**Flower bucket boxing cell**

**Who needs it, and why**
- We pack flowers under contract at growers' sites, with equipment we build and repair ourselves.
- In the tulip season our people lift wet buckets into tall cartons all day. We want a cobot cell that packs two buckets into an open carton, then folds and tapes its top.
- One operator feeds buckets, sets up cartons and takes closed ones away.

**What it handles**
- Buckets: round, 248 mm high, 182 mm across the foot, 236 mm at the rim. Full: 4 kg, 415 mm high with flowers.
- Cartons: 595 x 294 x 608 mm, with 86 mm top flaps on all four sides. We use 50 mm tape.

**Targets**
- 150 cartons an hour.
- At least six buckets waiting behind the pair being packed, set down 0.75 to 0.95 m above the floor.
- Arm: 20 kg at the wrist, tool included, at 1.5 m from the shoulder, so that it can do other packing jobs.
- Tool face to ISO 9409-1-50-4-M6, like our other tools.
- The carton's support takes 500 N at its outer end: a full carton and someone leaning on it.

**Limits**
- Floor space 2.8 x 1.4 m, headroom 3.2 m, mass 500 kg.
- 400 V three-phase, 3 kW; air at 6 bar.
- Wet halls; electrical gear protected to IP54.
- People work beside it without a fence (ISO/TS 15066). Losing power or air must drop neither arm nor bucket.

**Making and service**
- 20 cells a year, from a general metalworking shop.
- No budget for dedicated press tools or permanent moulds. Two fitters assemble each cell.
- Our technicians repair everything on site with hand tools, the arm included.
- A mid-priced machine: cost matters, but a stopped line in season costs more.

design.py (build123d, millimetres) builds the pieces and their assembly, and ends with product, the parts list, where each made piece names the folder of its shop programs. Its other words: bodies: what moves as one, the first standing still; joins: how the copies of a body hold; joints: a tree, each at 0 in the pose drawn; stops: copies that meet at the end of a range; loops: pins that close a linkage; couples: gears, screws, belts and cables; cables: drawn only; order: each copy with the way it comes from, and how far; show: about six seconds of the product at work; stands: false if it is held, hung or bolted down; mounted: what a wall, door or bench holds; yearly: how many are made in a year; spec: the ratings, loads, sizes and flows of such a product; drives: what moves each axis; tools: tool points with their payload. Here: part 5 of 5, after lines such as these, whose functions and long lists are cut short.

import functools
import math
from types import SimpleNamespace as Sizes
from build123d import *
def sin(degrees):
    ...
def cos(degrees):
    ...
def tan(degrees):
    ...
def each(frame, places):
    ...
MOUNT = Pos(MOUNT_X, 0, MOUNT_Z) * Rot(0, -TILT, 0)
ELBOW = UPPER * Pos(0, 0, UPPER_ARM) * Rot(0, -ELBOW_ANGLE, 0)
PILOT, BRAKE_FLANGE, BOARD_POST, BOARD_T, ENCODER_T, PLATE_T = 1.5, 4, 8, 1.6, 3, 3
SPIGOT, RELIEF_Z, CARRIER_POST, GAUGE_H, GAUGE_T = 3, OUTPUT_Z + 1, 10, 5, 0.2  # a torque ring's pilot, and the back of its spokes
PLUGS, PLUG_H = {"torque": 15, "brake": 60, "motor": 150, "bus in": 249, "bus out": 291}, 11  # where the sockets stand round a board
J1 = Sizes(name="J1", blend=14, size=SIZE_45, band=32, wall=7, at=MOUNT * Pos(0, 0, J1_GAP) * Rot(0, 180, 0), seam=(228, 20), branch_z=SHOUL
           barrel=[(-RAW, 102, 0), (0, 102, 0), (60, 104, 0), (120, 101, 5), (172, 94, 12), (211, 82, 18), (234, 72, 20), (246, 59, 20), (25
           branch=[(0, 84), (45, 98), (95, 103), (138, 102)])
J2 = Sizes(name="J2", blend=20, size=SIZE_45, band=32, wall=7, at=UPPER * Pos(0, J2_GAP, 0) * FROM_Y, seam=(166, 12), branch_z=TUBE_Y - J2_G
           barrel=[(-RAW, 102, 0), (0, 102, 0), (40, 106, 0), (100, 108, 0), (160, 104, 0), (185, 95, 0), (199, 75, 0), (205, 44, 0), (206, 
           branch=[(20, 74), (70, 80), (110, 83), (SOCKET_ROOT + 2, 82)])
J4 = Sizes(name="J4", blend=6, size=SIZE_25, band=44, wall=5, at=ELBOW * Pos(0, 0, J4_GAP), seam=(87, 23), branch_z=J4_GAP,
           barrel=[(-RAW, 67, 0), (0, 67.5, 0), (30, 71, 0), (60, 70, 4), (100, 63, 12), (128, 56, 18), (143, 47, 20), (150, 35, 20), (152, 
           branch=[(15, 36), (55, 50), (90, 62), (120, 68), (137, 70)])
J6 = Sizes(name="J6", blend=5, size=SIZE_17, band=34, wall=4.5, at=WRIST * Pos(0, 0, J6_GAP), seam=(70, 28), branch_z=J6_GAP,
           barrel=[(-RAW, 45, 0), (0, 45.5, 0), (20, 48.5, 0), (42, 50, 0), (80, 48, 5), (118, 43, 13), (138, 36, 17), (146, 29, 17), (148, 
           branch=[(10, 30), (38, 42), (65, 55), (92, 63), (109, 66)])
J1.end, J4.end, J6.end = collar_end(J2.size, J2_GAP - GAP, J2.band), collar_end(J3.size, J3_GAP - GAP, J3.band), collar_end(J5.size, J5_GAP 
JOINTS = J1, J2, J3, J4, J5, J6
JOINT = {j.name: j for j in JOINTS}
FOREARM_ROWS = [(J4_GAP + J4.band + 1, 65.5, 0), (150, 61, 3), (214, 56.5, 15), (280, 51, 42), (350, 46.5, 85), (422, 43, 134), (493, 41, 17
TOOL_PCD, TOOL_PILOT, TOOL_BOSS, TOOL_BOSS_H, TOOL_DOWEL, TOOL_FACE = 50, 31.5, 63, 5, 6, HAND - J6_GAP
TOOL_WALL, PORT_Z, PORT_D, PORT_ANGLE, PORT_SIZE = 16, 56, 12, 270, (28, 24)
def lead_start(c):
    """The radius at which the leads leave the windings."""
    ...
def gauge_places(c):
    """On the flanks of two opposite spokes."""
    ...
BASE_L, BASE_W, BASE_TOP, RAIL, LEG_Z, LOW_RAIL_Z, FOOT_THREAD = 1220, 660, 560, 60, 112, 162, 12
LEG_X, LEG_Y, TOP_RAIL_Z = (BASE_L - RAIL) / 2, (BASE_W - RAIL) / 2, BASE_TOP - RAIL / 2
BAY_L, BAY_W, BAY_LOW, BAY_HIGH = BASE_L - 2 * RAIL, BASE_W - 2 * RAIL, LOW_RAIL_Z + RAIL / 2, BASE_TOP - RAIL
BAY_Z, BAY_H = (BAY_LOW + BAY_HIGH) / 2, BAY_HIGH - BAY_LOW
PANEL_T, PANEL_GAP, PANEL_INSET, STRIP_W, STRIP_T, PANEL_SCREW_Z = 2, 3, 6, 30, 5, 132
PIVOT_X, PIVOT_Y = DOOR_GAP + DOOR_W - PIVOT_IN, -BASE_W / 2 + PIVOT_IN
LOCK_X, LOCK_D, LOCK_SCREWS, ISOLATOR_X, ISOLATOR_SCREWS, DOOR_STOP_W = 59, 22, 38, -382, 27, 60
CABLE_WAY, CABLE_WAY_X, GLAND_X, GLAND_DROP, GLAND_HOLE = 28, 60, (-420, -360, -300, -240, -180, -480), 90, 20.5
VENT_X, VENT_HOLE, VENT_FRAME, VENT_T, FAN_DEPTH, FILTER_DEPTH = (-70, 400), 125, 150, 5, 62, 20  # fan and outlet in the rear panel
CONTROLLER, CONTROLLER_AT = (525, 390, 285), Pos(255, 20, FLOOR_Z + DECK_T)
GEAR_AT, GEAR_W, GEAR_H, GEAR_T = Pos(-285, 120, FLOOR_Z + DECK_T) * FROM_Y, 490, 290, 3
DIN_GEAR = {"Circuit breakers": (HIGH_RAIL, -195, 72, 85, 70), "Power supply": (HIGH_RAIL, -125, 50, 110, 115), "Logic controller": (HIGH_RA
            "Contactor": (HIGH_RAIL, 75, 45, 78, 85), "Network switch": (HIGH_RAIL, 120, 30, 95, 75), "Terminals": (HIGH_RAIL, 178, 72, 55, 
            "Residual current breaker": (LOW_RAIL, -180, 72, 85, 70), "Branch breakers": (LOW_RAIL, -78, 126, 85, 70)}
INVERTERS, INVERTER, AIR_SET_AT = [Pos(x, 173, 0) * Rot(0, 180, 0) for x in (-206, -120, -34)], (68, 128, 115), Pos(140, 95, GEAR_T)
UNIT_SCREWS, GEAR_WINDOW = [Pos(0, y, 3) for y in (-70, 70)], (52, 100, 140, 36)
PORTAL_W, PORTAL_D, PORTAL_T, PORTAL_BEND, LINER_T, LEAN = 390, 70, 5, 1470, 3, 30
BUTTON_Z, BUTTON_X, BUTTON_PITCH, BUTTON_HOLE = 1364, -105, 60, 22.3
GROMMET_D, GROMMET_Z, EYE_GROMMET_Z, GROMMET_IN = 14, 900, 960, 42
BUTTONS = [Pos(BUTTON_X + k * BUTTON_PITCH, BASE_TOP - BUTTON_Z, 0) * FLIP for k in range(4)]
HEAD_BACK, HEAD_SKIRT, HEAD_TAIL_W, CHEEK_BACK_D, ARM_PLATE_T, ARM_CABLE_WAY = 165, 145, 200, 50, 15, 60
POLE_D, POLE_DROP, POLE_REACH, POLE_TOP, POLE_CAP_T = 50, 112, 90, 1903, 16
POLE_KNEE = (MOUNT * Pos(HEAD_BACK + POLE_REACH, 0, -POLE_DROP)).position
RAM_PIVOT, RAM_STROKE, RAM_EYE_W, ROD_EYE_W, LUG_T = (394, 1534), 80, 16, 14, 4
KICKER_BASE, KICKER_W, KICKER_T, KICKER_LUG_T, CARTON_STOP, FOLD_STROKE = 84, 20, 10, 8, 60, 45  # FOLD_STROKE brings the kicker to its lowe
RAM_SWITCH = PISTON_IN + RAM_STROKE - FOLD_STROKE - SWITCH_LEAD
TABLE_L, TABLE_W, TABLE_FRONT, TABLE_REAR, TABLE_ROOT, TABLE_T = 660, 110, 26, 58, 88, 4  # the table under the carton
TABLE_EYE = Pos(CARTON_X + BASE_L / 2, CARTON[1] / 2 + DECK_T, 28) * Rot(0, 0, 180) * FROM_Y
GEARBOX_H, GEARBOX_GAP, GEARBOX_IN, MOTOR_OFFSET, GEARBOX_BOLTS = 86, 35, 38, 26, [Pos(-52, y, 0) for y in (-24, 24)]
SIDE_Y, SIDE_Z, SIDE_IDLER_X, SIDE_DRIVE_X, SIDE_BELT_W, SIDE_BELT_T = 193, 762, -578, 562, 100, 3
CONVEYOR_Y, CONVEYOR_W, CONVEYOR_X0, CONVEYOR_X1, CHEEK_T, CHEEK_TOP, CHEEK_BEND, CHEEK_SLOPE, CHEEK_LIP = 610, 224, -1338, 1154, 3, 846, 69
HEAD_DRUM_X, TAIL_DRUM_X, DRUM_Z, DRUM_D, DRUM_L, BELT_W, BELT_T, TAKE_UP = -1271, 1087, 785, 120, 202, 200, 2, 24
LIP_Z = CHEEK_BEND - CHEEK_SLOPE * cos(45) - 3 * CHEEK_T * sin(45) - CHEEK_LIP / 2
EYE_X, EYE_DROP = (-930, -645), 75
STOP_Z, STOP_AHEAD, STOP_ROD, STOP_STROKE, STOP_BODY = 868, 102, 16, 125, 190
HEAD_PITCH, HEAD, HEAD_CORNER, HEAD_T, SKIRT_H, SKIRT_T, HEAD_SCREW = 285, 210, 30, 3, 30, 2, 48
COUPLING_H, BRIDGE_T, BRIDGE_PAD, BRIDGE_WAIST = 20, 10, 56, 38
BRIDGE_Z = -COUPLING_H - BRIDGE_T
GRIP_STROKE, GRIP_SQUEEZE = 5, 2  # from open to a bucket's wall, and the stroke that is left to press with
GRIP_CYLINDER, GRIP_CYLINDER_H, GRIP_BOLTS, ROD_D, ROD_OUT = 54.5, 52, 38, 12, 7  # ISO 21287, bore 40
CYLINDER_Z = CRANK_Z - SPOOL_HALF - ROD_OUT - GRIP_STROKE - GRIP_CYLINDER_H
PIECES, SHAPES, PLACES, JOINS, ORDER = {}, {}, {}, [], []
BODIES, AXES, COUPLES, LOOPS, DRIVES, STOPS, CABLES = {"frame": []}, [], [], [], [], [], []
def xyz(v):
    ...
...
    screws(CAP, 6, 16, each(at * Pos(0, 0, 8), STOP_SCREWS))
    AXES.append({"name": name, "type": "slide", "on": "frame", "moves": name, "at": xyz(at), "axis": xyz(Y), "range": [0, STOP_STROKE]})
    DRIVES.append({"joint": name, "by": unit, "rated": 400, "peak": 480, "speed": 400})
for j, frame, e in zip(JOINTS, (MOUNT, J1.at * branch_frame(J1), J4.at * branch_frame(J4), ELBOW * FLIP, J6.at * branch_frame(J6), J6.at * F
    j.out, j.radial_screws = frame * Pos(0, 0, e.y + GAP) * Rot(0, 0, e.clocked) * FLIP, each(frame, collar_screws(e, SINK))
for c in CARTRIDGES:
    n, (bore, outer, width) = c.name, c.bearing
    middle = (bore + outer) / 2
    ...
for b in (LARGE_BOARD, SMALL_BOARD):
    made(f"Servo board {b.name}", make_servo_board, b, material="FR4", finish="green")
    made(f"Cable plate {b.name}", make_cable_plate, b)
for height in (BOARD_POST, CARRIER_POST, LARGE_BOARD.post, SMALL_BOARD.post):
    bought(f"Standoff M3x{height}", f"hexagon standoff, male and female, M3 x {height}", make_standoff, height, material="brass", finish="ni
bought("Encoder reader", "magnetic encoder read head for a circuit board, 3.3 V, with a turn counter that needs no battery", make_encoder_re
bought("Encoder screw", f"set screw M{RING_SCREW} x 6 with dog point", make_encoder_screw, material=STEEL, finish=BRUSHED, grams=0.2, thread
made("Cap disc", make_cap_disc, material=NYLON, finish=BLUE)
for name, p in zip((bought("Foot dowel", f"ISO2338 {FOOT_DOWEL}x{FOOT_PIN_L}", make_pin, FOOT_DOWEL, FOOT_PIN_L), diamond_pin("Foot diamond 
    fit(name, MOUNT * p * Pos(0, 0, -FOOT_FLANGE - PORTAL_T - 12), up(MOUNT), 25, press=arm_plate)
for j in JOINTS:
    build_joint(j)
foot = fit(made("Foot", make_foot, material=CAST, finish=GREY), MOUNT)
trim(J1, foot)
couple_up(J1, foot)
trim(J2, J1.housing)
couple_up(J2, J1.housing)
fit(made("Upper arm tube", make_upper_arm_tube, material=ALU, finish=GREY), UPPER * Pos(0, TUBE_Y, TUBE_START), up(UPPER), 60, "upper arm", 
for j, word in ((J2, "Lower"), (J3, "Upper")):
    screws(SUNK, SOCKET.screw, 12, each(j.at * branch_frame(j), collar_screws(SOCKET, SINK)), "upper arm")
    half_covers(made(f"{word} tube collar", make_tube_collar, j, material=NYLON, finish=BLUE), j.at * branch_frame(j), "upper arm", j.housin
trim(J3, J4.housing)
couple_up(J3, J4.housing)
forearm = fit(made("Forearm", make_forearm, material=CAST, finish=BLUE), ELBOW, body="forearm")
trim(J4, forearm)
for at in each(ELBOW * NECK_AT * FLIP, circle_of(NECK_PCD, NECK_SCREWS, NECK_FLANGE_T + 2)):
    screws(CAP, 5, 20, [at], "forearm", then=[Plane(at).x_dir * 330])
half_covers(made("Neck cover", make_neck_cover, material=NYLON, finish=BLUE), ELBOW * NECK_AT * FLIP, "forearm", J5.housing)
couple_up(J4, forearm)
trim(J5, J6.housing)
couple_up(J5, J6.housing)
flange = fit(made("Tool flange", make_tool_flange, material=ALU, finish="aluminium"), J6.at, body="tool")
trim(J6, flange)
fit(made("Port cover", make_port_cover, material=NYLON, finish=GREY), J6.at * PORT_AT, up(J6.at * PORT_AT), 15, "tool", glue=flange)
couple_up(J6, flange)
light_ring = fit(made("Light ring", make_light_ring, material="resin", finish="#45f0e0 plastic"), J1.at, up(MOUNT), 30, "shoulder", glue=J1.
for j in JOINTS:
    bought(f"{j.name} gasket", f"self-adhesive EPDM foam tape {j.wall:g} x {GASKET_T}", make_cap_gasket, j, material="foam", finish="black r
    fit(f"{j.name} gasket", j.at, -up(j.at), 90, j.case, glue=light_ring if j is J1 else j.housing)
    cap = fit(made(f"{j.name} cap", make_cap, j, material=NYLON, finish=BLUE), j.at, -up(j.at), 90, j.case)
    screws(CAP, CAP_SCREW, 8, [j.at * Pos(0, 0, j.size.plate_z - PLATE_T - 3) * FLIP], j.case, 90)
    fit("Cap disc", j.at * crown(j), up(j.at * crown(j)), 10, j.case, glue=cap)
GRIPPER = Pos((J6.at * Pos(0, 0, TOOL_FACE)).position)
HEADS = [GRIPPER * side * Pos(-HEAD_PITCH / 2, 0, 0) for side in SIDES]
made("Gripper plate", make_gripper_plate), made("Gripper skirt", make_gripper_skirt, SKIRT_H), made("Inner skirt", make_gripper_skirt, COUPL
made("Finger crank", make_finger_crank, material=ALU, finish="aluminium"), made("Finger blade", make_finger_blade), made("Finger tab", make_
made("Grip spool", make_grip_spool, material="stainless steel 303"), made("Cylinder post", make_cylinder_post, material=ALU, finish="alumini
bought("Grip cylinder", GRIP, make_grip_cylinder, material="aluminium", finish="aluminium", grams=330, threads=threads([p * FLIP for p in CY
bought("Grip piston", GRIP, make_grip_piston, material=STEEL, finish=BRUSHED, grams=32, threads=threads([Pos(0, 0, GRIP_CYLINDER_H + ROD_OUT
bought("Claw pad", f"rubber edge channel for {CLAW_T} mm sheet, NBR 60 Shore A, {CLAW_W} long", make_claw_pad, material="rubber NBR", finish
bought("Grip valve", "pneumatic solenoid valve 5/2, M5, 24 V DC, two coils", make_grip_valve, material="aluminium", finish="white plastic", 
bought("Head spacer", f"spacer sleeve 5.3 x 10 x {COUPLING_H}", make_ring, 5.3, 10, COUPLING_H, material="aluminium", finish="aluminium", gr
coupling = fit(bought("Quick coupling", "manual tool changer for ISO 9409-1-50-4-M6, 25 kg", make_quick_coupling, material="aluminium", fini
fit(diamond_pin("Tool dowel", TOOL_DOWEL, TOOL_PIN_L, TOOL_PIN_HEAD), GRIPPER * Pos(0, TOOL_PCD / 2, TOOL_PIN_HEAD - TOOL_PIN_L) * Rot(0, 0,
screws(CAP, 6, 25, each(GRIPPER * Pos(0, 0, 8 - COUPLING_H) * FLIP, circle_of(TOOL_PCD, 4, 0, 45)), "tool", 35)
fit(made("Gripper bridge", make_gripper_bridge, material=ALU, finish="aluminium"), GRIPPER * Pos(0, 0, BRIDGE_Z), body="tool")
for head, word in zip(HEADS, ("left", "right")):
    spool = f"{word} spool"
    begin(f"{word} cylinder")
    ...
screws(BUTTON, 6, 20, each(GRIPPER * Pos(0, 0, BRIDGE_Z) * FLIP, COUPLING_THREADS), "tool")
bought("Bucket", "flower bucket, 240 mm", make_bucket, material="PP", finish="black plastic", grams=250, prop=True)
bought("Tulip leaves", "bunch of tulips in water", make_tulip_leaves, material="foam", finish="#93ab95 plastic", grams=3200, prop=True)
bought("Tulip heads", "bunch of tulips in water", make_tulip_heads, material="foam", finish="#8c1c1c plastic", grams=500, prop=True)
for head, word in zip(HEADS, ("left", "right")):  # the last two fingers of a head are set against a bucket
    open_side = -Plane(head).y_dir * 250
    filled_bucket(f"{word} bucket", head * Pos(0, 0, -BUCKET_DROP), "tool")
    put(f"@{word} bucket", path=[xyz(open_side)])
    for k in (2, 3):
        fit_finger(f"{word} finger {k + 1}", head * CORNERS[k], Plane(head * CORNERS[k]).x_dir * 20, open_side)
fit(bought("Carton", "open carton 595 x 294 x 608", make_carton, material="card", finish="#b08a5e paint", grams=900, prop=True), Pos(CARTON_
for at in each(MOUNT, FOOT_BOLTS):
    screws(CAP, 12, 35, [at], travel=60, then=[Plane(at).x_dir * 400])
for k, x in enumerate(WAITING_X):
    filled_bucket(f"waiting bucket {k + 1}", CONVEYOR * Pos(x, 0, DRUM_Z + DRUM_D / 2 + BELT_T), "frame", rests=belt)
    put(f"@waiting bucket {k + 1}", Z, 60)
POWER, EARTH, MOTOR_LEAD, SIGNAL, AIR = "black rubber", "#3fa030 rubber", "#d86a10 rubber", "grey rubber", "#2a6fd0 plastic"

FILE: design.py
def cable(d, finish, *corners):
    """Straight from corner to corner (body, point), with bends of four diameters' radius where there is room."""
    spots = [Vector(xyz(p)) for _, p in corners]
    runs = [b - a for a, b in zip(spots, spots[1:])]
    through = [[corners[0][0], xyz(spots[0]), xyz(runs[0].normalized())]]
    for (body, _), p, a, b in zip(corners[1:], spots[1:], runs, runs[1:]):
        back = min(max(4 * d * tan(a.get_angle(b) / 2), d), 0.49 * a.length, 0.49 * b.length)
        through += [[body, xyz(p + way * back * s), xyz(way)] for way, s in ((a.normalized(), -1), (b.normalized(), 1))]
    CABLES.append({"d": d, "finish": finish, "through": [*through, [corners[-1][0], xyz(spots[-1]), xyz(runs[-1].normalized())]]})


def on(body, frame, *points):
    return [(body, frame * Pos(*p)) for p in points]


def fixed(*points):
    return on("frame", Location(), *points)


def terminal(unit, across=0, height=0, out=150):
    """From a terminal of the cabinet's gear out to the wiring space in front of it."""
    if unit in DIN_GEAR:
        rail, x, _, h, depth = DIN_GEAR[unit]
        x, y, z = x + across, rail.y + height * (h / 2 - 4), GEAR_T + 0.6 * depth
    else:
        x, y, z = unit.position.X + across, unit.position.Y + height, GEAR_T + 50
    return on("frame", GEAR_AT, (x, y, z), (x, y, out + 20))


def inverter(k, lead):
    """From a terminal under an inverter down to the wiring space."""
    n = ("mains", "earth", "torque off", "control", "motor").index(lead)
    return on("frame", GEAR_AT * INVERTERS[k], *((12 * n - 24, -INVERTER[1] / 2 - drop, 25 + 18 * n) for drop in (0, 60)))


def window(lane):
    """Through the gear plate, from its front to its back."""
    x, y = GEAR_WINDOW[0] + 8 * (-1) ** lane, GEAR_WINDOW[1] - 50 + 4.5 * lane
    return on("frame", GEAR_AT, (x, y, 170), (x, y, -45 - 3 * lane))


def socket(k):
    """From a socket of the arm controller out to the wiring space beside it."""
    return on("frame", CONTROLLER_AT, (-CONTROLLER[0] / 2, -170, 50 + 25 * k), (-CONTROLLER[0] / 2 - 75, -170, 50 + 25 * k))


def out_through(k, dx=0, dz=0):
    """Out of the cabinet by a gland of the rear panel."""
    return fixed(*((GLAND_X[k] + dx, BASE_W / 2 + y, BAY_Z - GLAND_DROP + dz) for y in (-70, 80)))


def riser(lane, top):
    """Up from the glands to the bucket conveyor, side by side."""
    return fixed(*((GLAND_X[0] - 12 * lane, BASE_W / 2 + 130 + 10 * lane, z) for z in (BAY_Z, top)))


def up_portal(side, dx, dy, top):
    """Through a top rail and up inside the portal; side is -1 at the front."""
    x, y = side * CABLE_WAY_X + dx, side * LEG_Y + dy
    return fixed((x, side * (LEG_Y - 60), BAY_HIGH - 70), (x, y, BAY_HIGH - 70), (x, y, top))


def to_head(dx, dy):
    return [*up_portal(1, dx, dy, PORTAL_BEND + 5), *fixed((CABLE_WAY_X + dx, 200 + dy, 1630 + dy))]


isolator = DOOR_AT * Pos(ISOLATOR_X - 24, 0, 40)
cable(11, POWER, *fixed((GLAND_X[0], BASE_W / 2 + 80, 6)), *out_through(0)[::-1], *window(0)[::-1], *fixed((-400, -170, BAY_Z - 40), (-PIVOT_X, -200, BAY_Z - 9)), *on("left door", isolator, (-95, 9, 0), (0, 9, 0)))
cable(11, POWER, *on("left door", isolator, (0, -9, 0), (-95, -9, 0)), *fixed((-540, -215, BAY_Z + 30), (-575, -130, BAY_LOW + 35)), *terminal("Circuit breakers", -15, 1)[::-1])  # it hangs in a loop, for the door's swing
cable(11, POWER, *terminal("Circuit breakers", -15, -1, 180), *terminal("Residual current breaker", -20, 1, 180)[::-1])
cable(11, POWER, *terminal("Residual current breaker", 0, -1, 180), *terminal("Branch breakers", -20, -1, 180)[::-1])
cable(7, POWER, *terminal("Branch breakers", -45, 1), *terminal("Power supply", 10, -1)[::-1])
cable(9, POWER, *terminal("Branch breakers", -10, 1, 190), *socket(0)[::-1])
cable(9, POWER, *terminal("Branch breakers", 36, 1, 170), *terminal("Contactor", -10, -1, 170)[::-1])
cable(6, EARTH, window(0)[0], *terminal("Terminals", 20, -1, 180)[::-1])  # the supply's earth
cable(7, EARTH, *terminal("Terminals", 28, -1), *on("frame", FLOOR_STUD, (110, 0, 40), (70, 0, 5), (7, 0, 2)))
cable(4, EARTH, *on("frame", FLOOR_STUD, (-7, 0, 2), (-60, 0, 5), (-120, 50, 25), (-150, -10, 70)), *on("left door", DOOR_STUD, (-50, 0, 30), (-25, 0, 3), (-7, 0, 2)))  # with slack for the door's swing
cable(6, EARTH, *terminal("Terminals", 28, 1), *window(13), *out_through(4), *riser(0, 690), *on("frame", CONVEYOR_STUD, (40, 0, 4), (7, 0, 2)))
cable(4, EARTH, *terminal("Terminals", 20, 1, 170), *socket(7)[::-1])
cable(4, EARTH, *terminal("Terminals", 12, 1, 180), *terminal("Power supply", 10, 1, 180)[::-1])
cable(5, SIGNAL, *terminal("Power supply", -15, -1), *terminal("Terminals", -28, -1)[::-1])
for k, unit in enumerate(("Logic controller", "Safety relay", "Network switch")):
    cable(4, SIGNAL, *terminal("Terminals", 8 * k - 20, -1, 156 + 6 * k), *terminal(unit, -5, -1, 156 + 6 * k)[::-1])
fan = Pos(VENT_X[0] - 54, BASE_W / 2 - PANEL_INSET + PANEL_T - FAN_DEPTH, BAY_Z + 54)
cable(4, SIGNAL, *terminal("Terminals", 8, -1), *window(14), *on("frame", fan, (0, -35, 0), (0, 0, 0)))
cable(5, SIGNAL, *terminal("Network switch", 6, -1), *socket(2)[::-1])
cable(5, SIGNAL, *terminal("Logic controller", 40, 1), *terminal("Network switch", 0, 1)[::-1])
cable(5, SIGNAL, *terminal("Logic controller", 45, -1), *terminal(AIR_SET_AT, 40, 30)[::-1])

# the safety relay: contactor's coil, its mirror contact, arm controller, dump valve, logic controller
cable(4, SIGNAL, *terminal("Safety relay", 8, 1), *terminal("Contactor", 10, 1)[::-1])
cable(4, SIGNAL, *terminal("Safety relay", 4, 1, 165), *terminal("Contactor", 17, 1, 165)[::-1])
cable(5, SIGNAL, *terminal("Safety relay", 8, -1, 180), *socket(1)[::-1])
cable(4, SIGNAL, *terminal("Safety relay", 4, -1, 170), *terminal(AIR_SET_AT, -50, 30, 170)[::-1])
cable(4, SIGNAL, *terminal("Safety relay", 0, 1, 175), *terminal("Logic controller", 25, 1, 175)[::-1])

# from inverter to inverter
for d, finish, lead, lane, source in ((7, POWER, "mains", 2, ("Contactor", 8, -1)), (4, EARTH, "earth", 15, ("Terminals", 14, -1, 165)), (4, SIGNAL, "torque off", 16, ("Safety relay", 0, -1)), (4, SIGNAL, "control", 17, ("Logic controller", -30, -1))):
    cable(d, finish, *terminal(*source), *window(lane), *inverter(2, lead)[::-1])
    for k in (2, 1):
        cable(d, finish, *inverter(k, lead), *inverter(k - 1, lead)[::-1])

box = (-165, -MOTOR_OFFSET - 72, GEARBOX_H / 2)
for s, k in ((-1, 1), (1, 2)):
    y = s * (BASE_W / 2 - GROMMET_IN)
    cable(7, POWER, *inverter(k, "motor"), *window(1)[::-1] * (s < 0), *up_portal(s, 6, 4, GROMMET_Z), *fixed((PORTAL_W / 2 - 50, y, GROMMET_Z), (PORTAL_W / 2 + 60, y, GROMMET_Z), (SIDE_DRIVE_X + box[0], s * (SIDE_Y - box[1]), GROMMET_Z)))
beside = CONVEYOR_Y - CONVEYOR_W / 2 - GEARBOX_GAP - box[2]
cable(7, POWER, *inverter(0, "motor"), *out_through(1), *riser(1, DRUM_Z - 230), *fixed((HEAD_DRUM_X - box[1], beside, DRUM_Z - 230), (HEAD_DRUM_X - box[1], beside, DRUM_Z + box[0])))
behind = CONVEYOR_Y + CONVEYOR_W / 2 + 22
below = [(x, CONVEYOR_Y, LIP_Z - 25) for x in (GLAND_X[0] - 40, *EYE_X[::-1])]
rise = [fixed((x, behind, LIP_Z - 25), (x, behind, CHEEK_TOP - EYE_DROP + 80)) for x in EYE_X]
cable(6, SIGNAL, *terminal("Logic controller", 25, -1), *window(3), *out_through(2, 2.2), *riser(2, LIP_Z - 25), *fixed(below[0], below[2]), *rise[0])
cable(4, SIGNAL, *fixed(below[1]), *rise[1])
x, y, z = (CARTON_EYE_AT * Pos(0, 112, 21)).position
inside = GROMMET_IN - BASE_W / 2
cable(5, SIGNAL, *terminal("Logic controller", 35, -1), *up_portal(-1, -1, 7, EYE_GROMMET_Z), *fixed(*((px, py, EYE_GROMMET_Z) for px, py in ((PORTAL_W / 2 - 50, inside), (PORTAL_W / 2 + 35, inside), (PORTAL_W / 2 + 35, y), (x, y))), (x, y, z)))
x, y, z = (DECK_AT * TABLE_EYE * Pos(0, 80, 21)).position
below = BASE_TOP - 20
cable(4, SIGNAL, *terminal("Logic controller", 15, -1), *window(18), *out_through(2, -3.2), *fixed((-BASE_L / 2 - 90, BASE_W / 2 + 80, below), (-BASE_L / 2 - 90, y, below), (x, y, below), (x, y, z)))

# buttons and tower
for k, at in enumerate(each(PORTAL_AT, BUTTONS)):
    x, y, _ = (at * Pos(0, 0, -38)).position
    cable(4, SIGNAL, *(terminal("Safety relay", 4 - 4 * k, 1) if k > 1 else terminal("Logic controller", 12 * k - 45, 1)), *up_portal(-1, (-8, -7, -3, 2)[k], (2, -4, -8, -8)[k], BUTTON_Z - 300), *fixed((x, y + 19, BUTTON_Z - 100), (x, y + 19, BUTTON_Z), (x, y, BUTTON_Z)))
cable(5, SIGNAL, *terminal("Logic controller", 0, 1), *window(4), *to_head(5, -6), *on("frame", MOUNT, (HEAD_BACK - 50, 0, -POLE_DROP)), ("frame", POLE_KNEE), ("frame", TOWER_AT * Pos(0, 0, -POLE_CAP_T)))

# air
cable(8, AIR, *fixed((GLAND_X[3], BASE_W / 2 + 80, 5)), *out_through(3)[::-1], *window(5)[::-1], *terminal(AIR_SET_AT, 0, 10)[::-1])
for k, along in enumerate((24, 147)):
    cable(4, AIR, *terminal(AIR_SET_AT, 20 + 12 * k, 10), *window(6 + k), *up_portal(1, -1 - 5 * k, -9 + 2 * k, PORTAL_BEND + 5), *fixed((150, 180, 1560 + 8 * k)), *on("folder cylinder", RAM_AT, (0, 70, along), (0, 15, along)))
for k, along in enumerate((24, 147)):  # from both ends of the kicker's cylinder to its hand vent
    cable(4, AIR, *on("frame", vent_at, (4 - 8 * k, 8 * k - 4, -38), (4 - 8 * k, 8 * k - 4, -57), (75 - 6 * k, 8 * k - 4, -57), (75 - 6 * k, 69, -57)), *fixed((150, -180, 1560 + 8 * k)), *on("folder cylinder", RAM_AT, (0, -70, along), (0, -15, along)))
cable(3, SIGNAL, *terminal("Logic controller", 5, -1), *window(23), *up_portal(1, 1, 10, PORTAL_BEND + 5), *fixed((150, 180, 1576)), *on("folder cylinder", RAM_AT, (0, 70, RAM_SWITCH), (0, 18, RAM_SWITCH)))  # position switch
for k, (at, along) in enumerate((at, along) for at in BUCKET_STOPS for along in (25, STOP_BODY - 15)):
    x, y, z = (at * Pos(0, -20, along)).position
    low = STOP_Z - 150 - 6 * k
    cable(4, AIR, *terminal(AIR_SET_AT, 14 + 10 * k, 20), *window(19 + k), *fixed((-240, 255, 290 + 6 * k)), *out_through(5, 2.2 * (-1) ** k, 2.2 * (-1) ** (k // 2)),
          *fixed((-BASE_L / 2 - 50, BASE_W / 2 + 80, low), (x, y, low), (x, y, z)))

# In the arm five lanes lie side by side: the bus from board to board (two single cores and the CAN pair), the tool's cable and its air.
LANE, BUS_CORES, CAN_PAIR = 4.4, (4.4, 4.4, 3.6, 3, 2.4, 1.9), 2.2  # cores of 6, 6, 4, 2.5, 1.5 and 0.75 mm2 lead to J1 to J6
for j, before in zip(JOINTS, (None, *JOINTS)):
    j.side = -1 if before is None else before.side * (1 if Plane(j.at).x_dir.dot(Plane(before.at).x_dir) > 0 else -1)
    j.over = j.size.plate_z + 4


def plug(j, name, pin=0):
    r, angle = j.size.board.plug_r, PLUGS[name] + math.degrees(pin * j.size.lead / j.size.board.plug_r)
    return r * cos(angle), -r * sin(angle), j.size.board_z - BOARD_T - PLUG_H


def in_tube(j, lane):
    """From the output side to the corner under the cable plate. The outer lanes lie on the side away from the branch, where they have room to bend."""
    r = min(j.size.tube[1] / 2 - 2.3, 7) * bool(lane)
    x, y = math.copysign(r * cos(40), j.side * lane), r * sin(40) * (1 if abs(lane) == 1 else -1)
    return [*on(j.output, j.at, (x, y, j.size.ring_top + 16)), *on(j.case, j.at, (x, y, j.over))]


def to_branch(j, lane):
    """From the board's edge, along the motor, into the branch."""
    x, y = j.side * lane * LANE, j.size.case / 2 + 4
    return on(j.case, j.at, (x, min(y, 70), j.over), (x, y, j.size.back + (8 if j is J6 else -10)), (x, y + 28, -j.branch_z))


def along_forearm(lane):
    return on("forearm", ELBOW, *((J4.side * lane * LANE, y, z) for z, _, y in FOREARM_ROWS[1:-1]))


def from_cabinet(lane):
    x = lane * LANE - 12
    return [*to_head(3.4 * lane - 3, 7 - 5 * abs(lane % 2) - 2 * abs(lane)), *on("frame", MOUNT, (x, 60, -60), (x, 0, -60), (x, 0, 30))]


def to_next(j, lane):
    """The way from joint j's board to the next joint's."""
    after = JOINTS[JOINTS.index(j) + 1]
    leave = to_branch(j, lane) if j in (J1, J2) else in_tube(j, lane)[::-1]
    return [*leave, *along_forearm(lane) * (j is J4), *(in_tube(after, lane) if after is J2 else to_branch(after, lane)[::-1])]


def to_tool(lane):
    return [*from_cabinet(lane), *in_tube(J1, lane), *(p for j in JOINTS[:-1] for p in to_next(j, lane)), *in_tube(J6, lane)[::-1]]


def slack_loop(lane):
    """One loose turn in the tool flange takes up the twist of J6."""
    return on("tool", J6.at, *((22 * cos(a), 22 * sin(a), 38 + 2.2 * k + lane) for k, a in enumerate(range(-90, 271, 60))), (lane, 0, TOOL_FACE - TOOL_WALL))


def to_valve(s, y):
    return on("tool", GRIPPER, (0, y / 2, BRIDGE_Z - 18), (s * 68, y, BRIDGE_Z - 18), (s * 68, y, 10 - COUPLING_H), (s * (HEAD_PITCH / 2 - 36), y, 10 - COUPLING_H))


for lane in (-1, 0, 1):
    ways = [[*socket(4 + lane), *window(9 + lane), *from_cabinet(lane), *in_tube(J1, lane)], *([*on(j.case, j.at, plug(j, "bus out", lane)), *to_next(j, lane)] for j in JOINTS[:-1])]
    for j, way, d in zip(JOINTS, ways, BUS_CORES):
        cable(d if lane else CAN_PAIR, MOTOR_LEAD if lane else SIGNAL, *way, *on(j.case, j.at, plug(j, "bus in", lane)))
for j in JOINTS:
    c = j.size
    beside, edge = c.brake_d / 2 + c.lead / 2 + 0.5, max(c.brake_d, c.board.d) / 2 + c.lead / 2 + 0.5
    for k in (-1, 0, 1):
        x, y, z = plug(j, "motor", k)
        cable(c.lead, POWER, *on(j.case, j.at, (-lead_start(c), k * c.lead, c.stack_z - c.stack - c.coil), (-beside, k * c.lead, c.back + 2), (-beside, k * c.lead, c.brake_z + 6), (-edge, k * c.lead, c.board_z + 1),
                                 (-edge, k * c.lead, z - 6), (x, y, z)))
    out = Rot(0, 0, -PLUGS["brake"])
    cable(2, POWER, *on(j.case, j.at * out, (c.brake_d / 2, 0, c.brake_z + 5), (max(c.brake_d, c.board.d) / 2 + 6, 0, c.brake_z + 5), (c.board.d / 2 + 5, 0, z), (c.board.plug_r, 0, z + 4)))
    over, y = c.ring_top + c.out_screw + 3, c.tube[1] / 2 - 1.2
    first, second = ([(j.output, j.out * p * Pos(0, -GAUGE_H / 2, GAUGE_T)), (j.output, j.out * p * Pos(0, p.position.Z - over, 3))] for p in gauge_places(c))
    cable(1.5, SIGNAL, *second, *on(j.output, j.out, (0, -c.window[0], over)), *first[::-1])
    cable(1.5, SIGNAL, *first, *on(j.output, j.at, (0, y, over)), *on(j.case, j.at, (0, y, j.over), plug(j, "torque")))
for d, finish, lane, source in ((3.5, SIGNAL, -2, [*socket(6), *window(11)]), (4, AIR, 2, [*terminal(AIR_SET_AT, 8, 30), *window(12)])):
    cable(d, finish, *source, *to_tool(lane), *slack_loop(lane), *to_valve(-1, 2.7 * lane))
    cable(d, finish, *to_valve(-1, 5.4 * lane)[:0:-1], *to_valve(1, 5.4 * lane)[1:])
for head in HEADS:
    for s, z in ((-1, 9), (1, GRIP_CYLINDER_H - 9)):
        cable(4, AIR, *on("tool", head, (s * 9, s * 30, 10 - COUPLING_H), (s * 16, s * 70, 10 - COUPLING_H), (s * 12, s * 70, CYLINDER_Z + z), (s * 12, s * GRIP_CYLINDER / 2, CYLINDER_Z + z)))
    cable(2.5, SIGNAL, *on("tool", head, (-9, 30, 10 - COUPLING_H), (-16, 70, 10 - COUPLING_H), (-14, 70, CYLINDER_Z + 26), (-14, GRIP_CYLINDER / 2, CYLINDER_Z + 26)))  # position switch

# ================================================================ One packing cycle: taught positions of J1 to J6
# The gripper goes down into the carton by J2, J3 and J5 alone, with J4 and J6 held, so J5 may pass through straight.
OVER_CARTON, HALF_WAY, OVER_BELT = (0, -16, 0, 0, 16, 0), (-25, -13, -2, 18, 19, -38), (-52.3, -6.5, -2.2, 32.6, 22.4, -76.1)
NEAR_BELT, ON_BELT = (-46.9, 8.7, -2.3, 48, 8.5, -89.4), (-42.3, 24.8, -8, 73.5, 1.3, -112.3)
ENTERING, HALF_IN, IN_CARTON = (0, 0, 0, 0, 0, 0), (0, 18, -6, 0, -12, 0), (0, 35.1, -17.3, 0, -17.8, 0)


def move(seconds, pose=(), grip=None, **more):
    grips = {} if grip is None else {"left grip": grip, "right grip": grip}
    return {"move": {**dict(zip(JOINT, pose)), **grips, **{name.replace("_", " "): to for name, to in more.items()}}, "seconds": seconds}


SHOW = [move(0.3, OVER_CARTON, first_stop=STOP_STROKE), move(0.3, bucket_belt=45), move(0.3, second_stop=STOP_STROKE), move(0.4, HALF_WAY, bucket_belt=90), move(0.4, OVER_BELT, first_stop=0, second_stop=0),
        move(0.3, NEAR_BELT), move(0.3, ON_BELT), move(0.3, grip=GRIP_STROKE), move(0.3, grip=0), move(0.3, NEAR_BELT), move(0.3, OVER_BELT), move(0.4, HALF_WAY), move(0.4, OVER_CARTON),
        move(0.3, ENTERING), move(0.3, HALF_IN), move(0.3, IN_CARTON), move(0.5, grip=GRIP_STROKE, fold=RAM_STROKE), move(0.4, front_side_belt=-180, rear_side_belt=180), move(0.3, fold=FOLD_STROKE),
        move(0.4, front_side_belt=-360, rear_side_belt=360)]


def copies(name):
    shape, sizes = SHAPES[name]
    part = shape(*sizes)
    return [at * part for at in PLACES[name]]


if __name__ == "__main__":
    assembly = Compound(children=[
        *copies("Leg"),  # Leg
        *copies("Front top rail"),  # Front top rail
        *copies("Rear top rail"),  # Rear top rail
        *copies("Front low rail"),  # Front low rail
        *copies("Rear low rail"),  # Rear low rail
        *copies("Top cross rail"),  # Top cross rail
        *copies("Low cross rail"),  # Low cross rail
        *copies("Leg plate"),  # Leg plate
        *copies("Floor"),  # Floor
        *copies("Tray"),  # Tray
        *copies("Panel strip"),  # Panel strip
        *copies("Door stop"),  # Door stop
        *copies("Threaded sleeve"),  # Threaded sleeve
        *copies("Weld nut M6"),  # Weld nut M6
        *copies("Earth stud"),  # Earth stud
        *copies("Drain pipe"),  # Drain pipe
        *copies("Carton table"),  # Carton table
        *copies("Carton deck"),  # Carton deck
        *copies("Front portal side"),  # Front portal side
        *copies("Rear portal side"),  # Rear portal side
        *copies("Front liner"),  # Front liner
        *copies("Portal liner"),  # Portal liner
        *copies("Belt shelf"),  # Belt shelf
        *copies("Front cheek"),  # Front cheek
        *copies("Rear cheek"),  # Rear cheek
        *copies("Head plate"),  # Head plate
        *copies("Arm plate"),  # Arm plate
        *copies("Sensor stud"),  # Sensor stud
        *copies("Closer hanger"),  # Closer hanger
        *copies("Pole stub"),  # Pole stub
        *copies("Pole"),  # Pole
        *copies("Pole cap"),  # Pole cap
        *copies("Closer beam"),  # Closer beam
        *copies("Closer post"),  # Closer post
        *copies("Ram lug"),  # Ram lug
        *copies("Kicker lug"),  # Kicker lug
        *copies("Hood stub"),  # Hood stub
        *copies("Machine foot"),  # Machine foot
        *copies("Bush 10x7"),  # Bush 10x7
        *copies("Folder lever"),  # Folder lever
        *copies("Folder bar"),  # Folder bar
        *copies("Kicker"),  # Kicker
        *copies("Bush 8x10"),  # Bush 8x10
        *copies("Kicker pin"),  # Kicker pin
        *copies("Kicker link"),  # Kicker link
        *copies("Folder cylinder"),  # Folder cylinder
        *copies("Folder cylinder rod"),  # Folder cylinder rod
        *copies("Set collar"),  # Set collar
        *copies("Folder pin"),  # Folder pin
        *copies("Lock nut M8"),  # Lock nut M8
        *copies("Cylinder pin"),  # Cylinder pin
        *copies("Lock nut M6"),  # Lock nut M6
        *copies("Set screw M5x5"),  # Set screw M5x5
        *copies("Tape head"),  # Tape head
        *copies("Tape reel"),  # Tape reel
        *copies("Tape bar"),  # Tape bar
        *copies("Tape carrier"),  # Tape carrier
        *copies("Cap screw M8x70"),  # Cap screw M8x70
        *copies("Flap roller"),  # Flap roller
        *copies("Button screw M5x20"),  # Button screw M5x20
        *copies("Lock nut M5"),  # Lock nut M5
        *copies("Hood wrap"),  # Hood wrap
        *copies("Front hood side"),  # Front hood side
        *copies("Rear hood side"),  # Rear hood side
        *copies("Washer M8"),  # Washer M8
        *copies("Button screw M8x16"),  # Button screw M8x16
        *copies("Plough foot"),  # Plough foot
        *copies("Plough rod"),  # Plough rod
        *copies("Washer M6"),  # Washer M6
        *copies("Button screw M6x12"),  # Button screw M6x12
        *copies("Photocell"),  # Photocell
        *copies("Button nut"),  # Button nut
        *copies("Start button"),  # Start button
        *copies("Stop button"),  # Stop button
        *copies("Reset button"),  # Reset button
        *copies("Stop collar"),  # Stop collar
        *copies("Emergency stop"),  # Emergency stop
        *copies("Kicker vent"),  # Kicker vent
        *copies("Liner cover"),  # Liner cover
        *copies("Button screw M5x6"),  # Button screw M5x6
        *copies("Tower base"),  # Tower base
        *copies("Green lamp"),  # Green lamp
        *copies("Red lamp"),  # Red lamp
        *copies("Tower cap"),  # Tower cap
        *copies("Arm controller"),  # Arm controller
        *copies("Gear plate"),  # Gear plate
        *copies("Window grommet"),  # Window grommet
        *copies("DIN rail"),  # DIN rail
        *copies("Short DIN rail"),  # Short DIN rail
        *copies("Circuit breakers"),  # Circuit breakers
        *copies("Power supply"),  # Power supply
        *copies("Logic controller"),  # Logic controller
        *copies("Safety relay"),  # Safety relay
        *copies("Contactor"),  # Contactor
        *copies("Network switch"),  # Network switch
        *copies("Terminals"),  # Terminals
        *copies("Residual current breaker"),  # Residual current breaker
        *copies("Branch breakers"),  # Branch breakers
        *copies("Inverter"),  # Inverter
        *copies("Air set"),  # Air set
        *copies("Cable sleeve"),  # Cable sleeve
        *copies("Drain plug"),  # Drain plug
        *copies("Drain nut"),  # Drain nut
        *copies("Lock body"),  # Lock body
        *copies("Lock cam"),  # Lock cam
        *copies("Lock plate"),  # Lock plate
        *copies("Door washer"),  # Door washer
        *copies("Left door"),  # Left door
        *copies("Left door seal"),  # Left door seal
        *copies("Isolator"),  # Isolator
        *copies("Isolator knob"),  # Isolator knob
        *copies("Button screw M4x10"),  # Button screw M4x10
        *copies("Door pivot"),  # Door pivot
        *copies("Right door"),  # Right door
        *copies("Right door seal"),  # Right door seal
        *copies("Cable gland"),  # Cable gland
        *copies("Gland nut"),  # Gland nut
        *copies("Grommet"),  # Grommet
        *copies("End panel"),  # End panel
        *copies("Rear panel"),  # Rear panel
        *copies("Cabinet fan"),  # Cabinet fan
        *copies("Outlet filter"),  # Outlet filter
        *copies("End panel seal"),  # End panel seal
        *copies("Button screw M5x8"),  # Button screw M5x8
        *copies("Rear panel seal"),  # Rear panel seal
        *copies("Button screw M5x16"),  # Button screw M5x16
        *copies("Roller channel"),  # Roller channel
        *copies("Roller"),  # Roller
        *copies("Flange bearing"),  # Flange bearing
        *copies("Flange bearing ring"),  # Flange bearing ring
        *copies("Gearmotor"),  # Gearmotor
        *copies("Gearmotor sleeve"),  # Gearmotor sleeve
        *copies("Opposite gearmotor"),  # Opposite gearmotor
        *copies("Opposite gearmotor sleeve"),  # Opposite gearmotor sleeve
        *copies("Key"),  # Key
        *copies("Gearbox spacer"),  # Gearbox spacer
        *copies("Nut plate"),  # Nut plate
        *copies("Side beam"),  # Side beam
        *copies("Tension tab"),  # Tension tab
        *copies("Side shaft"),  # Side shaft
        *copies("Idler axle"),  # Idler axle
        *copies("Drive pulley"),  # Drive pulley
        *copies("Idler pulley"),  # Idler pulley
        *copies("Idler bearing outer"),  # Idler bearing outer
        *copies("Idler bearing inner"),  # Idler bearing inner
        *copies("Jack screw"),  # Jack screw
        *copies("Jack pad"),  # Jack pad
        *copies("Side belt"),  # Side belt
        *copies("Weld nut M8"),  # Weld nut M8
        *copies("Button screw M8x25"),  # Button screw M8x25
        *copies("Set screw M8x16"),  # Set screw M8x16
        *copies("Cap screw M6x18"),  # Cap screw M6x18
        *copies("Cap screw M6x130"),  # Cap screw M6x130
        *copies("Cap screw M8x20"),  # Cap screw M8x20
        *copies("Front conveyor cheek"),  # Front conveyor cheek
        *copies("Rear conveyor cheek"),  # Rear conveyor cheek
        *copies("Conveyor tie"),  # Conveyor tie
        *copies("Guide rail"),  # Guide rail
        *copies("Stand leg"),  # Stand leg
        *copies("Stand brace"),  # Stand brace
        *copies("Stand plate"),  # Stand plate
        *copies("Drum"),  # Drum
        *copies("Head shaft"),  # Head shaft
        *copies("Tail shaft"),  # Tail shaft
        *copies("Stand foot"),  # Stand foot
        *copies("Edge strip"),  # Edge strip
        *copies("Guide bracket"),  # Guide bracket
        *copies("Conveyor bed"),  # Conveyor bed
        *copies("Bucket belt"),  # Bucket belt
        *copies("Cap screw M6x16"),  # Cap screw M6x16
        *copies("Stop cylinder"),  # Stop cylinder
        *copies("Stop rod"),  # Stop rod
        *copies("Reducer case 45"),  # Reducer case 45
        *copies("Reducer output 45"),  # Reducer output 45
        *copies("Wave generator 45"),  # Wave generator 45
        *copies("Stator stack 45"),  # Stator stack 45
        *copies("Stator windings 45"),  # Stator windings 45
        *copies("Rotor 45"),  # Rotor 45
        *copies("Rotor bearing outer 45"),  # Rotor bearing outer 45
        *copies("Rotor bearing inner 45"),  # Rotor bearing inner 45
        *copies("Wave spring 45"),  # Wave spring 45
        *copies("Brake 45"),  # Brake 45
        *copies("Brake disc 45"),  # Brake disc 45
        *copies("Motor encoder ring 45"),  # Motor encoder ring 45
        *copies("Output encoder ring 45"),  # Output encoder ring 45
        *copies("Tube bearing outer 45"),  # Tube bearing outer 45
        *copies("Tube bearing inner 45"),  # Tube bearing inner 45
        *copies("Strain gauge 45"),  # Strain gauge 45
        *copies("Gap seal 45"),  # Gap seal 45
        *copies("Rotor shaft 45"),  # Rotor shaft 45
        *copies("Motor housing 45"),  # Motor housing 45
        *copies("Torque ring 45"),  # Torque ring 45
        *copies("Cable tube 45"),  # Cable tube 45
        *copies("Bearing carrier 45"),  # Bearing carrier 45
        *copies("Reducer case 32"),  # Reducer case 32
        *copies("Reducer output 32"),  # Reducer output 32
        *copies("Wave generator 32"),  # Wave generator 32
        *copies("Stator stack 32"),  # Stator stack 32
        *copies("Stator windings 32"),  # Stator windings 32
        *copies("Rotor 32"),  # Rotor 32
        *copies("Rotor bearing outer 32"),  # Rotor bearing outer 32
        *copies("Rotor bearing inner 32"),  # Rotor bearing inner 32
        *copies("Wave spring 32"),  # Wave spring 32
        *copies("Brake 32"),  # Brake 32
        *copies("Brake disc 32"),  # Brake disc 32
        *copies("Motor encoder ring 32"),  # Motor encoder ring 32
        *copies("Output encoder ring 32"),  # Output encoder ring 32
        *copies("Tube bearing outer 32"),  # Tube bearing outer 32
        *copies("Tube bearing inner 32"),  # Tube bearing inner 32
        *copies("Strain gauge 32"),  # Strain gauge 32
        *copies("Gap seal 32"),  # Gap seal 32
        *copies("Rotor shaft 32"),  # Rotor shaft 32
        *copies("Motor housing 32"),  # Motor housing 32
        *copies("Torque ring 32"),  # Torque ring 32
        *copies("Cable tube 32"),  # Cable tube 32
        *copies("Bearing carrier 32"),  # Bearing carrier 32
        *copies("Reducer case 25"),  # Reducer case 25
        *copies("Reducer output 25"),  # Reducer output 25
        *copies("Wave generator 25"),  # Wave generator 25
        *copies("Stator stack 25"),  # Stator stack 25
        *copies("Stator windings 25"),  # Stator windings 25
        *copies("Rotor 25"),  # Rotor 25
        *copies("Rotor bearing outer 25"),  # Rotor bearing outer 25
        *copies("Rotor bearing inner 25"),  # Rotor bearing inner 25
        *copies("Wave spring 25"),  # Wave spring 25
        *copies("Brake 25"),  # Brake 25
        *copies("Brake disc 25"),  # Brake disc 25
        *copies("Motor encoder ring 25"),  # Motor encoder ring 25
        *copies("Output encoder ring 25"),  # Output encoder ring 25
        *copies("Tube bearing outer 25"),  # Tube bearing outer 25
        *copies("Tube bearing inner 25"),  # Tube bearing inner 25
        *copies("Strain gauge 25"),  # Strain gauge 25
        *copies("Gap seal 25"),  # Gap seal 25
        *copies("Rotor shaft 25"),  # Rotor shaft 25
        *copies("Motor housing 25"),  # Motor housing 25
        *copies("Torque ring 25"),  # Torque ring 25
        *copies("Cable tube 25"),  # Cable tube 25
        *copies("Bearing carrier 25"),  # Bearing carrier 25
        *copies("Reducer case 17"),  # Reducer case 17
        *copies("Reducer output 17"),  # Reducer output 17
        *copies("Wave generator 17"),  # Wave generator 17
        *copies("Stator stack 17"),  # Stator stack 17
        *copies("Stator windings 17"),  # Stator windings 17
        *copies("Rotor 17"),  # Rotor 17
        *copies("Rotor bearing outer 17"),  # Rotor bearing outer 17
        *copies("Rotor bearing inner 17"),  # Rotor bearing inner 17
        *copies("Wave spring 17"),  # Wave spring 17
        *copies("Brake 17"),  # Brake 17
        *copies("Brake disc 17"),  # Brake disc 17
        *copies("Motor encoder ring 17"),  # Motor encoder ring 17
        *copies("Output encoder ring 17"),  # Output encoder ring 17
        *copies("Tube bearing outer 17"),  # Tube bearing outer 17
        *copies("Tube bearing inner 17"),  # Tube bearing inner 17
        *copies("Strain gauge 17"),  # Strain gauge 17
        *copies("Gap seal 17"),  # Gap seal 17
        *copies("Rotor shaft 17"),  # Rotor shaft 17
        *copies("Motor housing 17"),  # Motor housing 17
        *copies("Torque ring 17"),  # Torque ring 17
        *copies("Cable tube 17"),  # Cable tube 17
        *copies("Bearing carrier 17"),  # Bearing carrier 17
        *copies("Servo board large"),  # Servo board large
        *copies("Cable plate large"),  # Cable plate large
        *copies("Servo board small"),  # Servo board small
        *copies("Cable plate small"),  # Cable plate small
        *copies("Standoff M3x8"),  # Standoff M3x8
        *copies("Standoff M3x10"),  # Standoff M3x10
        *copies("Standoff M3x18"),  # Standoff M3x18
        *copies("Encoder reader"),  # Encoder reader
        *copies("Encoder screw"),  # Encoder screw
        *copies("Cap disc"),  # Cap disc
        *copies("Foot dowel"),  # Foot dowel
        *copies("Foot diamond pin"),  # Foot diamond pin
        *copies("Cap screw M4x35"),  # Cap screw M4x35
        *copies("Cap screw M5x65"),  # Cap screw M5x65
        *copies("Diamond pin 6x20"),  # Diamond pin 6x20
        *copies("Dowel 6x20"),  # Dowel 6x20
        *copies("Shoulder housing"),  # Shoulder housing
        *copies("Cap screw M6x25"),  # Cap screw M6x25
        *copies("Cap screw M8x35"),  # Cap screw M8x35
        *copies("Button screw M3x8"),  # Button screw M3x8
        *copies("Lower arm housing"),  # Lower arm housing
        *copies("Cap screw M4x65"),  # Cap screw M4x65
        *copies("Upper arm housing"),  # Upper arm housing
        *copies("Cap screw M5x22"),  # Cap screw M5x22
        *copies("Cap screw M8x30"),  # Cap screw M8x30
        *copies("Cap screw M3x30"),  # Cap screw M3x30
        *copies("Cap screw M4x60"),  # Cap screw M4x60
        *copies("Dowel 4x16"),  # Dowel 4x16
        *copies("Elbow housing"),  # Elbow housing
        *copies("Cap screw M4x18"),  # Cap screw M4x18
        *copies("Forearm housing"),  # Forearm housing
        *copies("Cap screw M2.5x25"),  # Cap screw M2.5x25
        *copies("Cap screw M3x50"),  # Cap screw M3x50
        *copies("Dowel 3x12"),  # Dowel 3x12
        *copies("Wrist housing"),  # Wrist housing
        *copies("Cap screw M3x14"),  # Cap screw M3x14
        *copies("Cap screw M4x20"),  # Cap screw M4x20
        *copies("Foot"),  # Foot
        *copies("Trim ring 45"),  # Trim ring 45
        *copies("Countersunk screw M8x20"),  # Countersunk screw M8x20
        *copies("J1 band"),  # J1 band
        *copies("J2 band"),  # J2 band
        *copies("Upper arm tube"),  # Upper arm tube
        *copies("Countersunk screw M5x12"),  # Countersunk screw M5x12
        *copies("Lower tube collar"),  # Lower tube collar
        *copies("Upper tube collar"),  # Upper tube collar
        *copies("Trim ring 32"),  # Trim ring 32
        *copies("Countersunk screw M6x16"),  # Countersunk screw M6x16
        *copies("J3 band"),  # J3 band
        *copies("Forearm"),  # Forearm
        *copies("Forearm ring"),  # Forearm ring
        *copies("Cap screw M5x20"),  # Cap screw M5x20
        *copies("Neck cover"),  # Neck cover
        *copies("Countersunk screw M5x16"),  # Countersunk screw M5x16
        *copies("J4 band"),  # J4 band
        *copies("Trim ring 25"),  # Trim ring 25
        *copies("J5 band"),  # J5 band
        *copies("Tool flange"),  # Tool flange
        *copies("Flange light ring"),  # Flange light ring
        *copies("Port cover"),  # Port cover
        *copies("Tool dowel"),  # Tool dowel
        *copies("Countersunk screw M4x12"),  # Countersunk screw M4x12
        *copies("J6 band"),  # J6 band
        *copies("Light ring"),  # Light ring
        *copies("J1 gasket"),  # J1 gasket
        *copies("J1 cap"),  # J1 cap
        *copies("Cap screw M3x8"),  # Cap screw M3x8
        *copies("J2 gasket"),  # J2 gasket
        *copies("J2 cap"),  # J2 cap
        *copies("J3 gasket"),  # J3 gasket
        *copies("J3 cap"),  # J3 cap
        *copies("J4 gasket"),  # J4 gasket
        *copies("J4 cap"),  # J4 cap
        *copies("J5 gasket"),  # J5 gasket
        *copies("J5 cap"),  # J5 cap
        *copies("J6 gasket"),  # J6 gasket
        *copies("J6 cap"),  # J6 cap
        *copies("Gripper plate"),  # Gripper plate
        *copies("Gripper skirt"),  # Gripper skirt
        *copies("Inner skirt"),  # Inner skirt
        *copies("Crank lug"),  # Crank lug
        *copies("Finger crank"),  # Finger crank
        *copies("Finger blade"),  # Finger blade
        *copies("Finger tab"),  # Finger tab
        *copies("Finger claw"),  # Finger claw
        *copies("Grip spool"),  # Grip spool
        *copies("Cylinder post"),  # Cylinder post
        *copies("Cylinder seat"),  # Cylinder seat
        *copies("Grip cylinder"),  # Grip cylinder
        *copies("Grip piston"),  # Grip piston
        *copies("Claw pad"),  # Claw pad
        *copies("Grip valve"),  # Grip valve
        *copies("Head spacer"),  # Head spacer
        *copies("Quick coupling"),  # Quick coupling
        *copies("Gripper bridge"),  # Gripper bridge
        *copies("Button screw M6x16"),  # Button screw M6x16
        *copies("Button screw M8x30"),  # Button screw M8x30
        *copies("Button screw M6x20"),  # Button screw M6x20
        *copies("Cap screw M3x25"),  # Cap screw M3x25
        *copies("Button screw M5x30"),  # Button screw M5x30
        *copies("Bush 6x8"),  # Bush 6x8
        *copies("Crank pin"),  # Crank pin
        *copies("Button screw M5x10"),  # Button screw M5x10
        *copies("Bucket"),  # Bucket
        *copies("Tulip leaves"),  # Tulip leaves
        *copies("Tulip heads"),  # Tulip heads
        *copies("Carton"),  # Carton
        *copies("Cap screw M12x35"),  # Cap screw M12x35
    ])

product = {
    "name": "Cobot flower bucket boxing cell",
    "yearly": 20,
    "pieces": PIECES,
    "bodies": BODIES,
    "joins": JOINS,
    "joints": AXES,
    "stops": STOPS,
    "loops": LOOPS,
    "couples": COUPLES,
    "drives": DRIVES,
    "tools": [{"on": flange, "at": xyz(GRIPPER), "payload_kg": 20}],
    # Supply: 400 V, 3 phases, neutral and earth, 16 A; phases and neutral go through the isolator, the circuit breakers and the residual current breaker to the branch breakers. Air at 6 bar to the air set.
    # Earth: from the terminals to the arm controller, the power supply, the inverters and studs on the floor, the left door and the bucket conveyor; the motors' cables have an earth core.
    # 400 V, 6 A branch: contactor, three inverters (1.2 A each), one cable to each gearmotor (0.8 A).
    # 230 V, phase and neutral: a 10 A branch to the arm controller, a 4 A branch to the power supply.
    # 48 V, 40 A: arm controller, with brake chopper, set to draw at most 1500 W from the mains; the bus (two orange cores and the CAN pair) goes from servo board to servo board.
    #   Each board drives its motor by three cores (rated and peak: J1 and J2 30 and 48 A on 6 mm2, J3 18 and 30 A on 2.5 mm2, J4 and J5 8 and 14 A on 1.5 mm2, J6 4 and 8 A on 0.75 mm2)
    #   and its brake (0.4 A), carries the readers of both encoders, and takes the bridge of the two strain gauges by the lead through the cable tube.
    # 24 V, 10 A: power supply, through the terminals' fuses to the cabinet fan, safety relay, network switch and
    #   logic controller (inputs: start, stop, safety relay, the folder's position switch; outputs: tower, the valves of folder and bucket stops, inverters).
    # 24 V, 2 A: arm controller's tool port, by the grey cable through the arm to both grip valves and position switches; their air runs beside it.
    # The emergency stop has two channels into the safety relay. At once this opens the dump valve, takes the inverters' torque off and makes the arm controller brake the arm;
    #   after 0.5 s it drops the contactor and the bus, and the brakes close. The check valves keep the fingers shut, and stop the kicker where it is.
    #   The reset button is wired to the relay, which arms only on its release and with the contactor's mirror contact closed.
    "cables": CABLES,
    "order": ORDER,
    "stands": False,  # all eight feet are anchored to the floor
    "mounted": [*feet, *stand_feet],
    "show": SHOW,
    # The mass is an estimate for the whole cell, of which the arm has 75 kg.
    "spec": {"grams": 430000, "volts": 400, "watts": 3000,
             "loads": [{"on": carton_table, "newtons": 500, "way": [0, 0, -1], "at": xyz(DECK_AT * Pos(-TABLE_L, 0, 0))}]},  # a full carton, and a person who leans on it
}
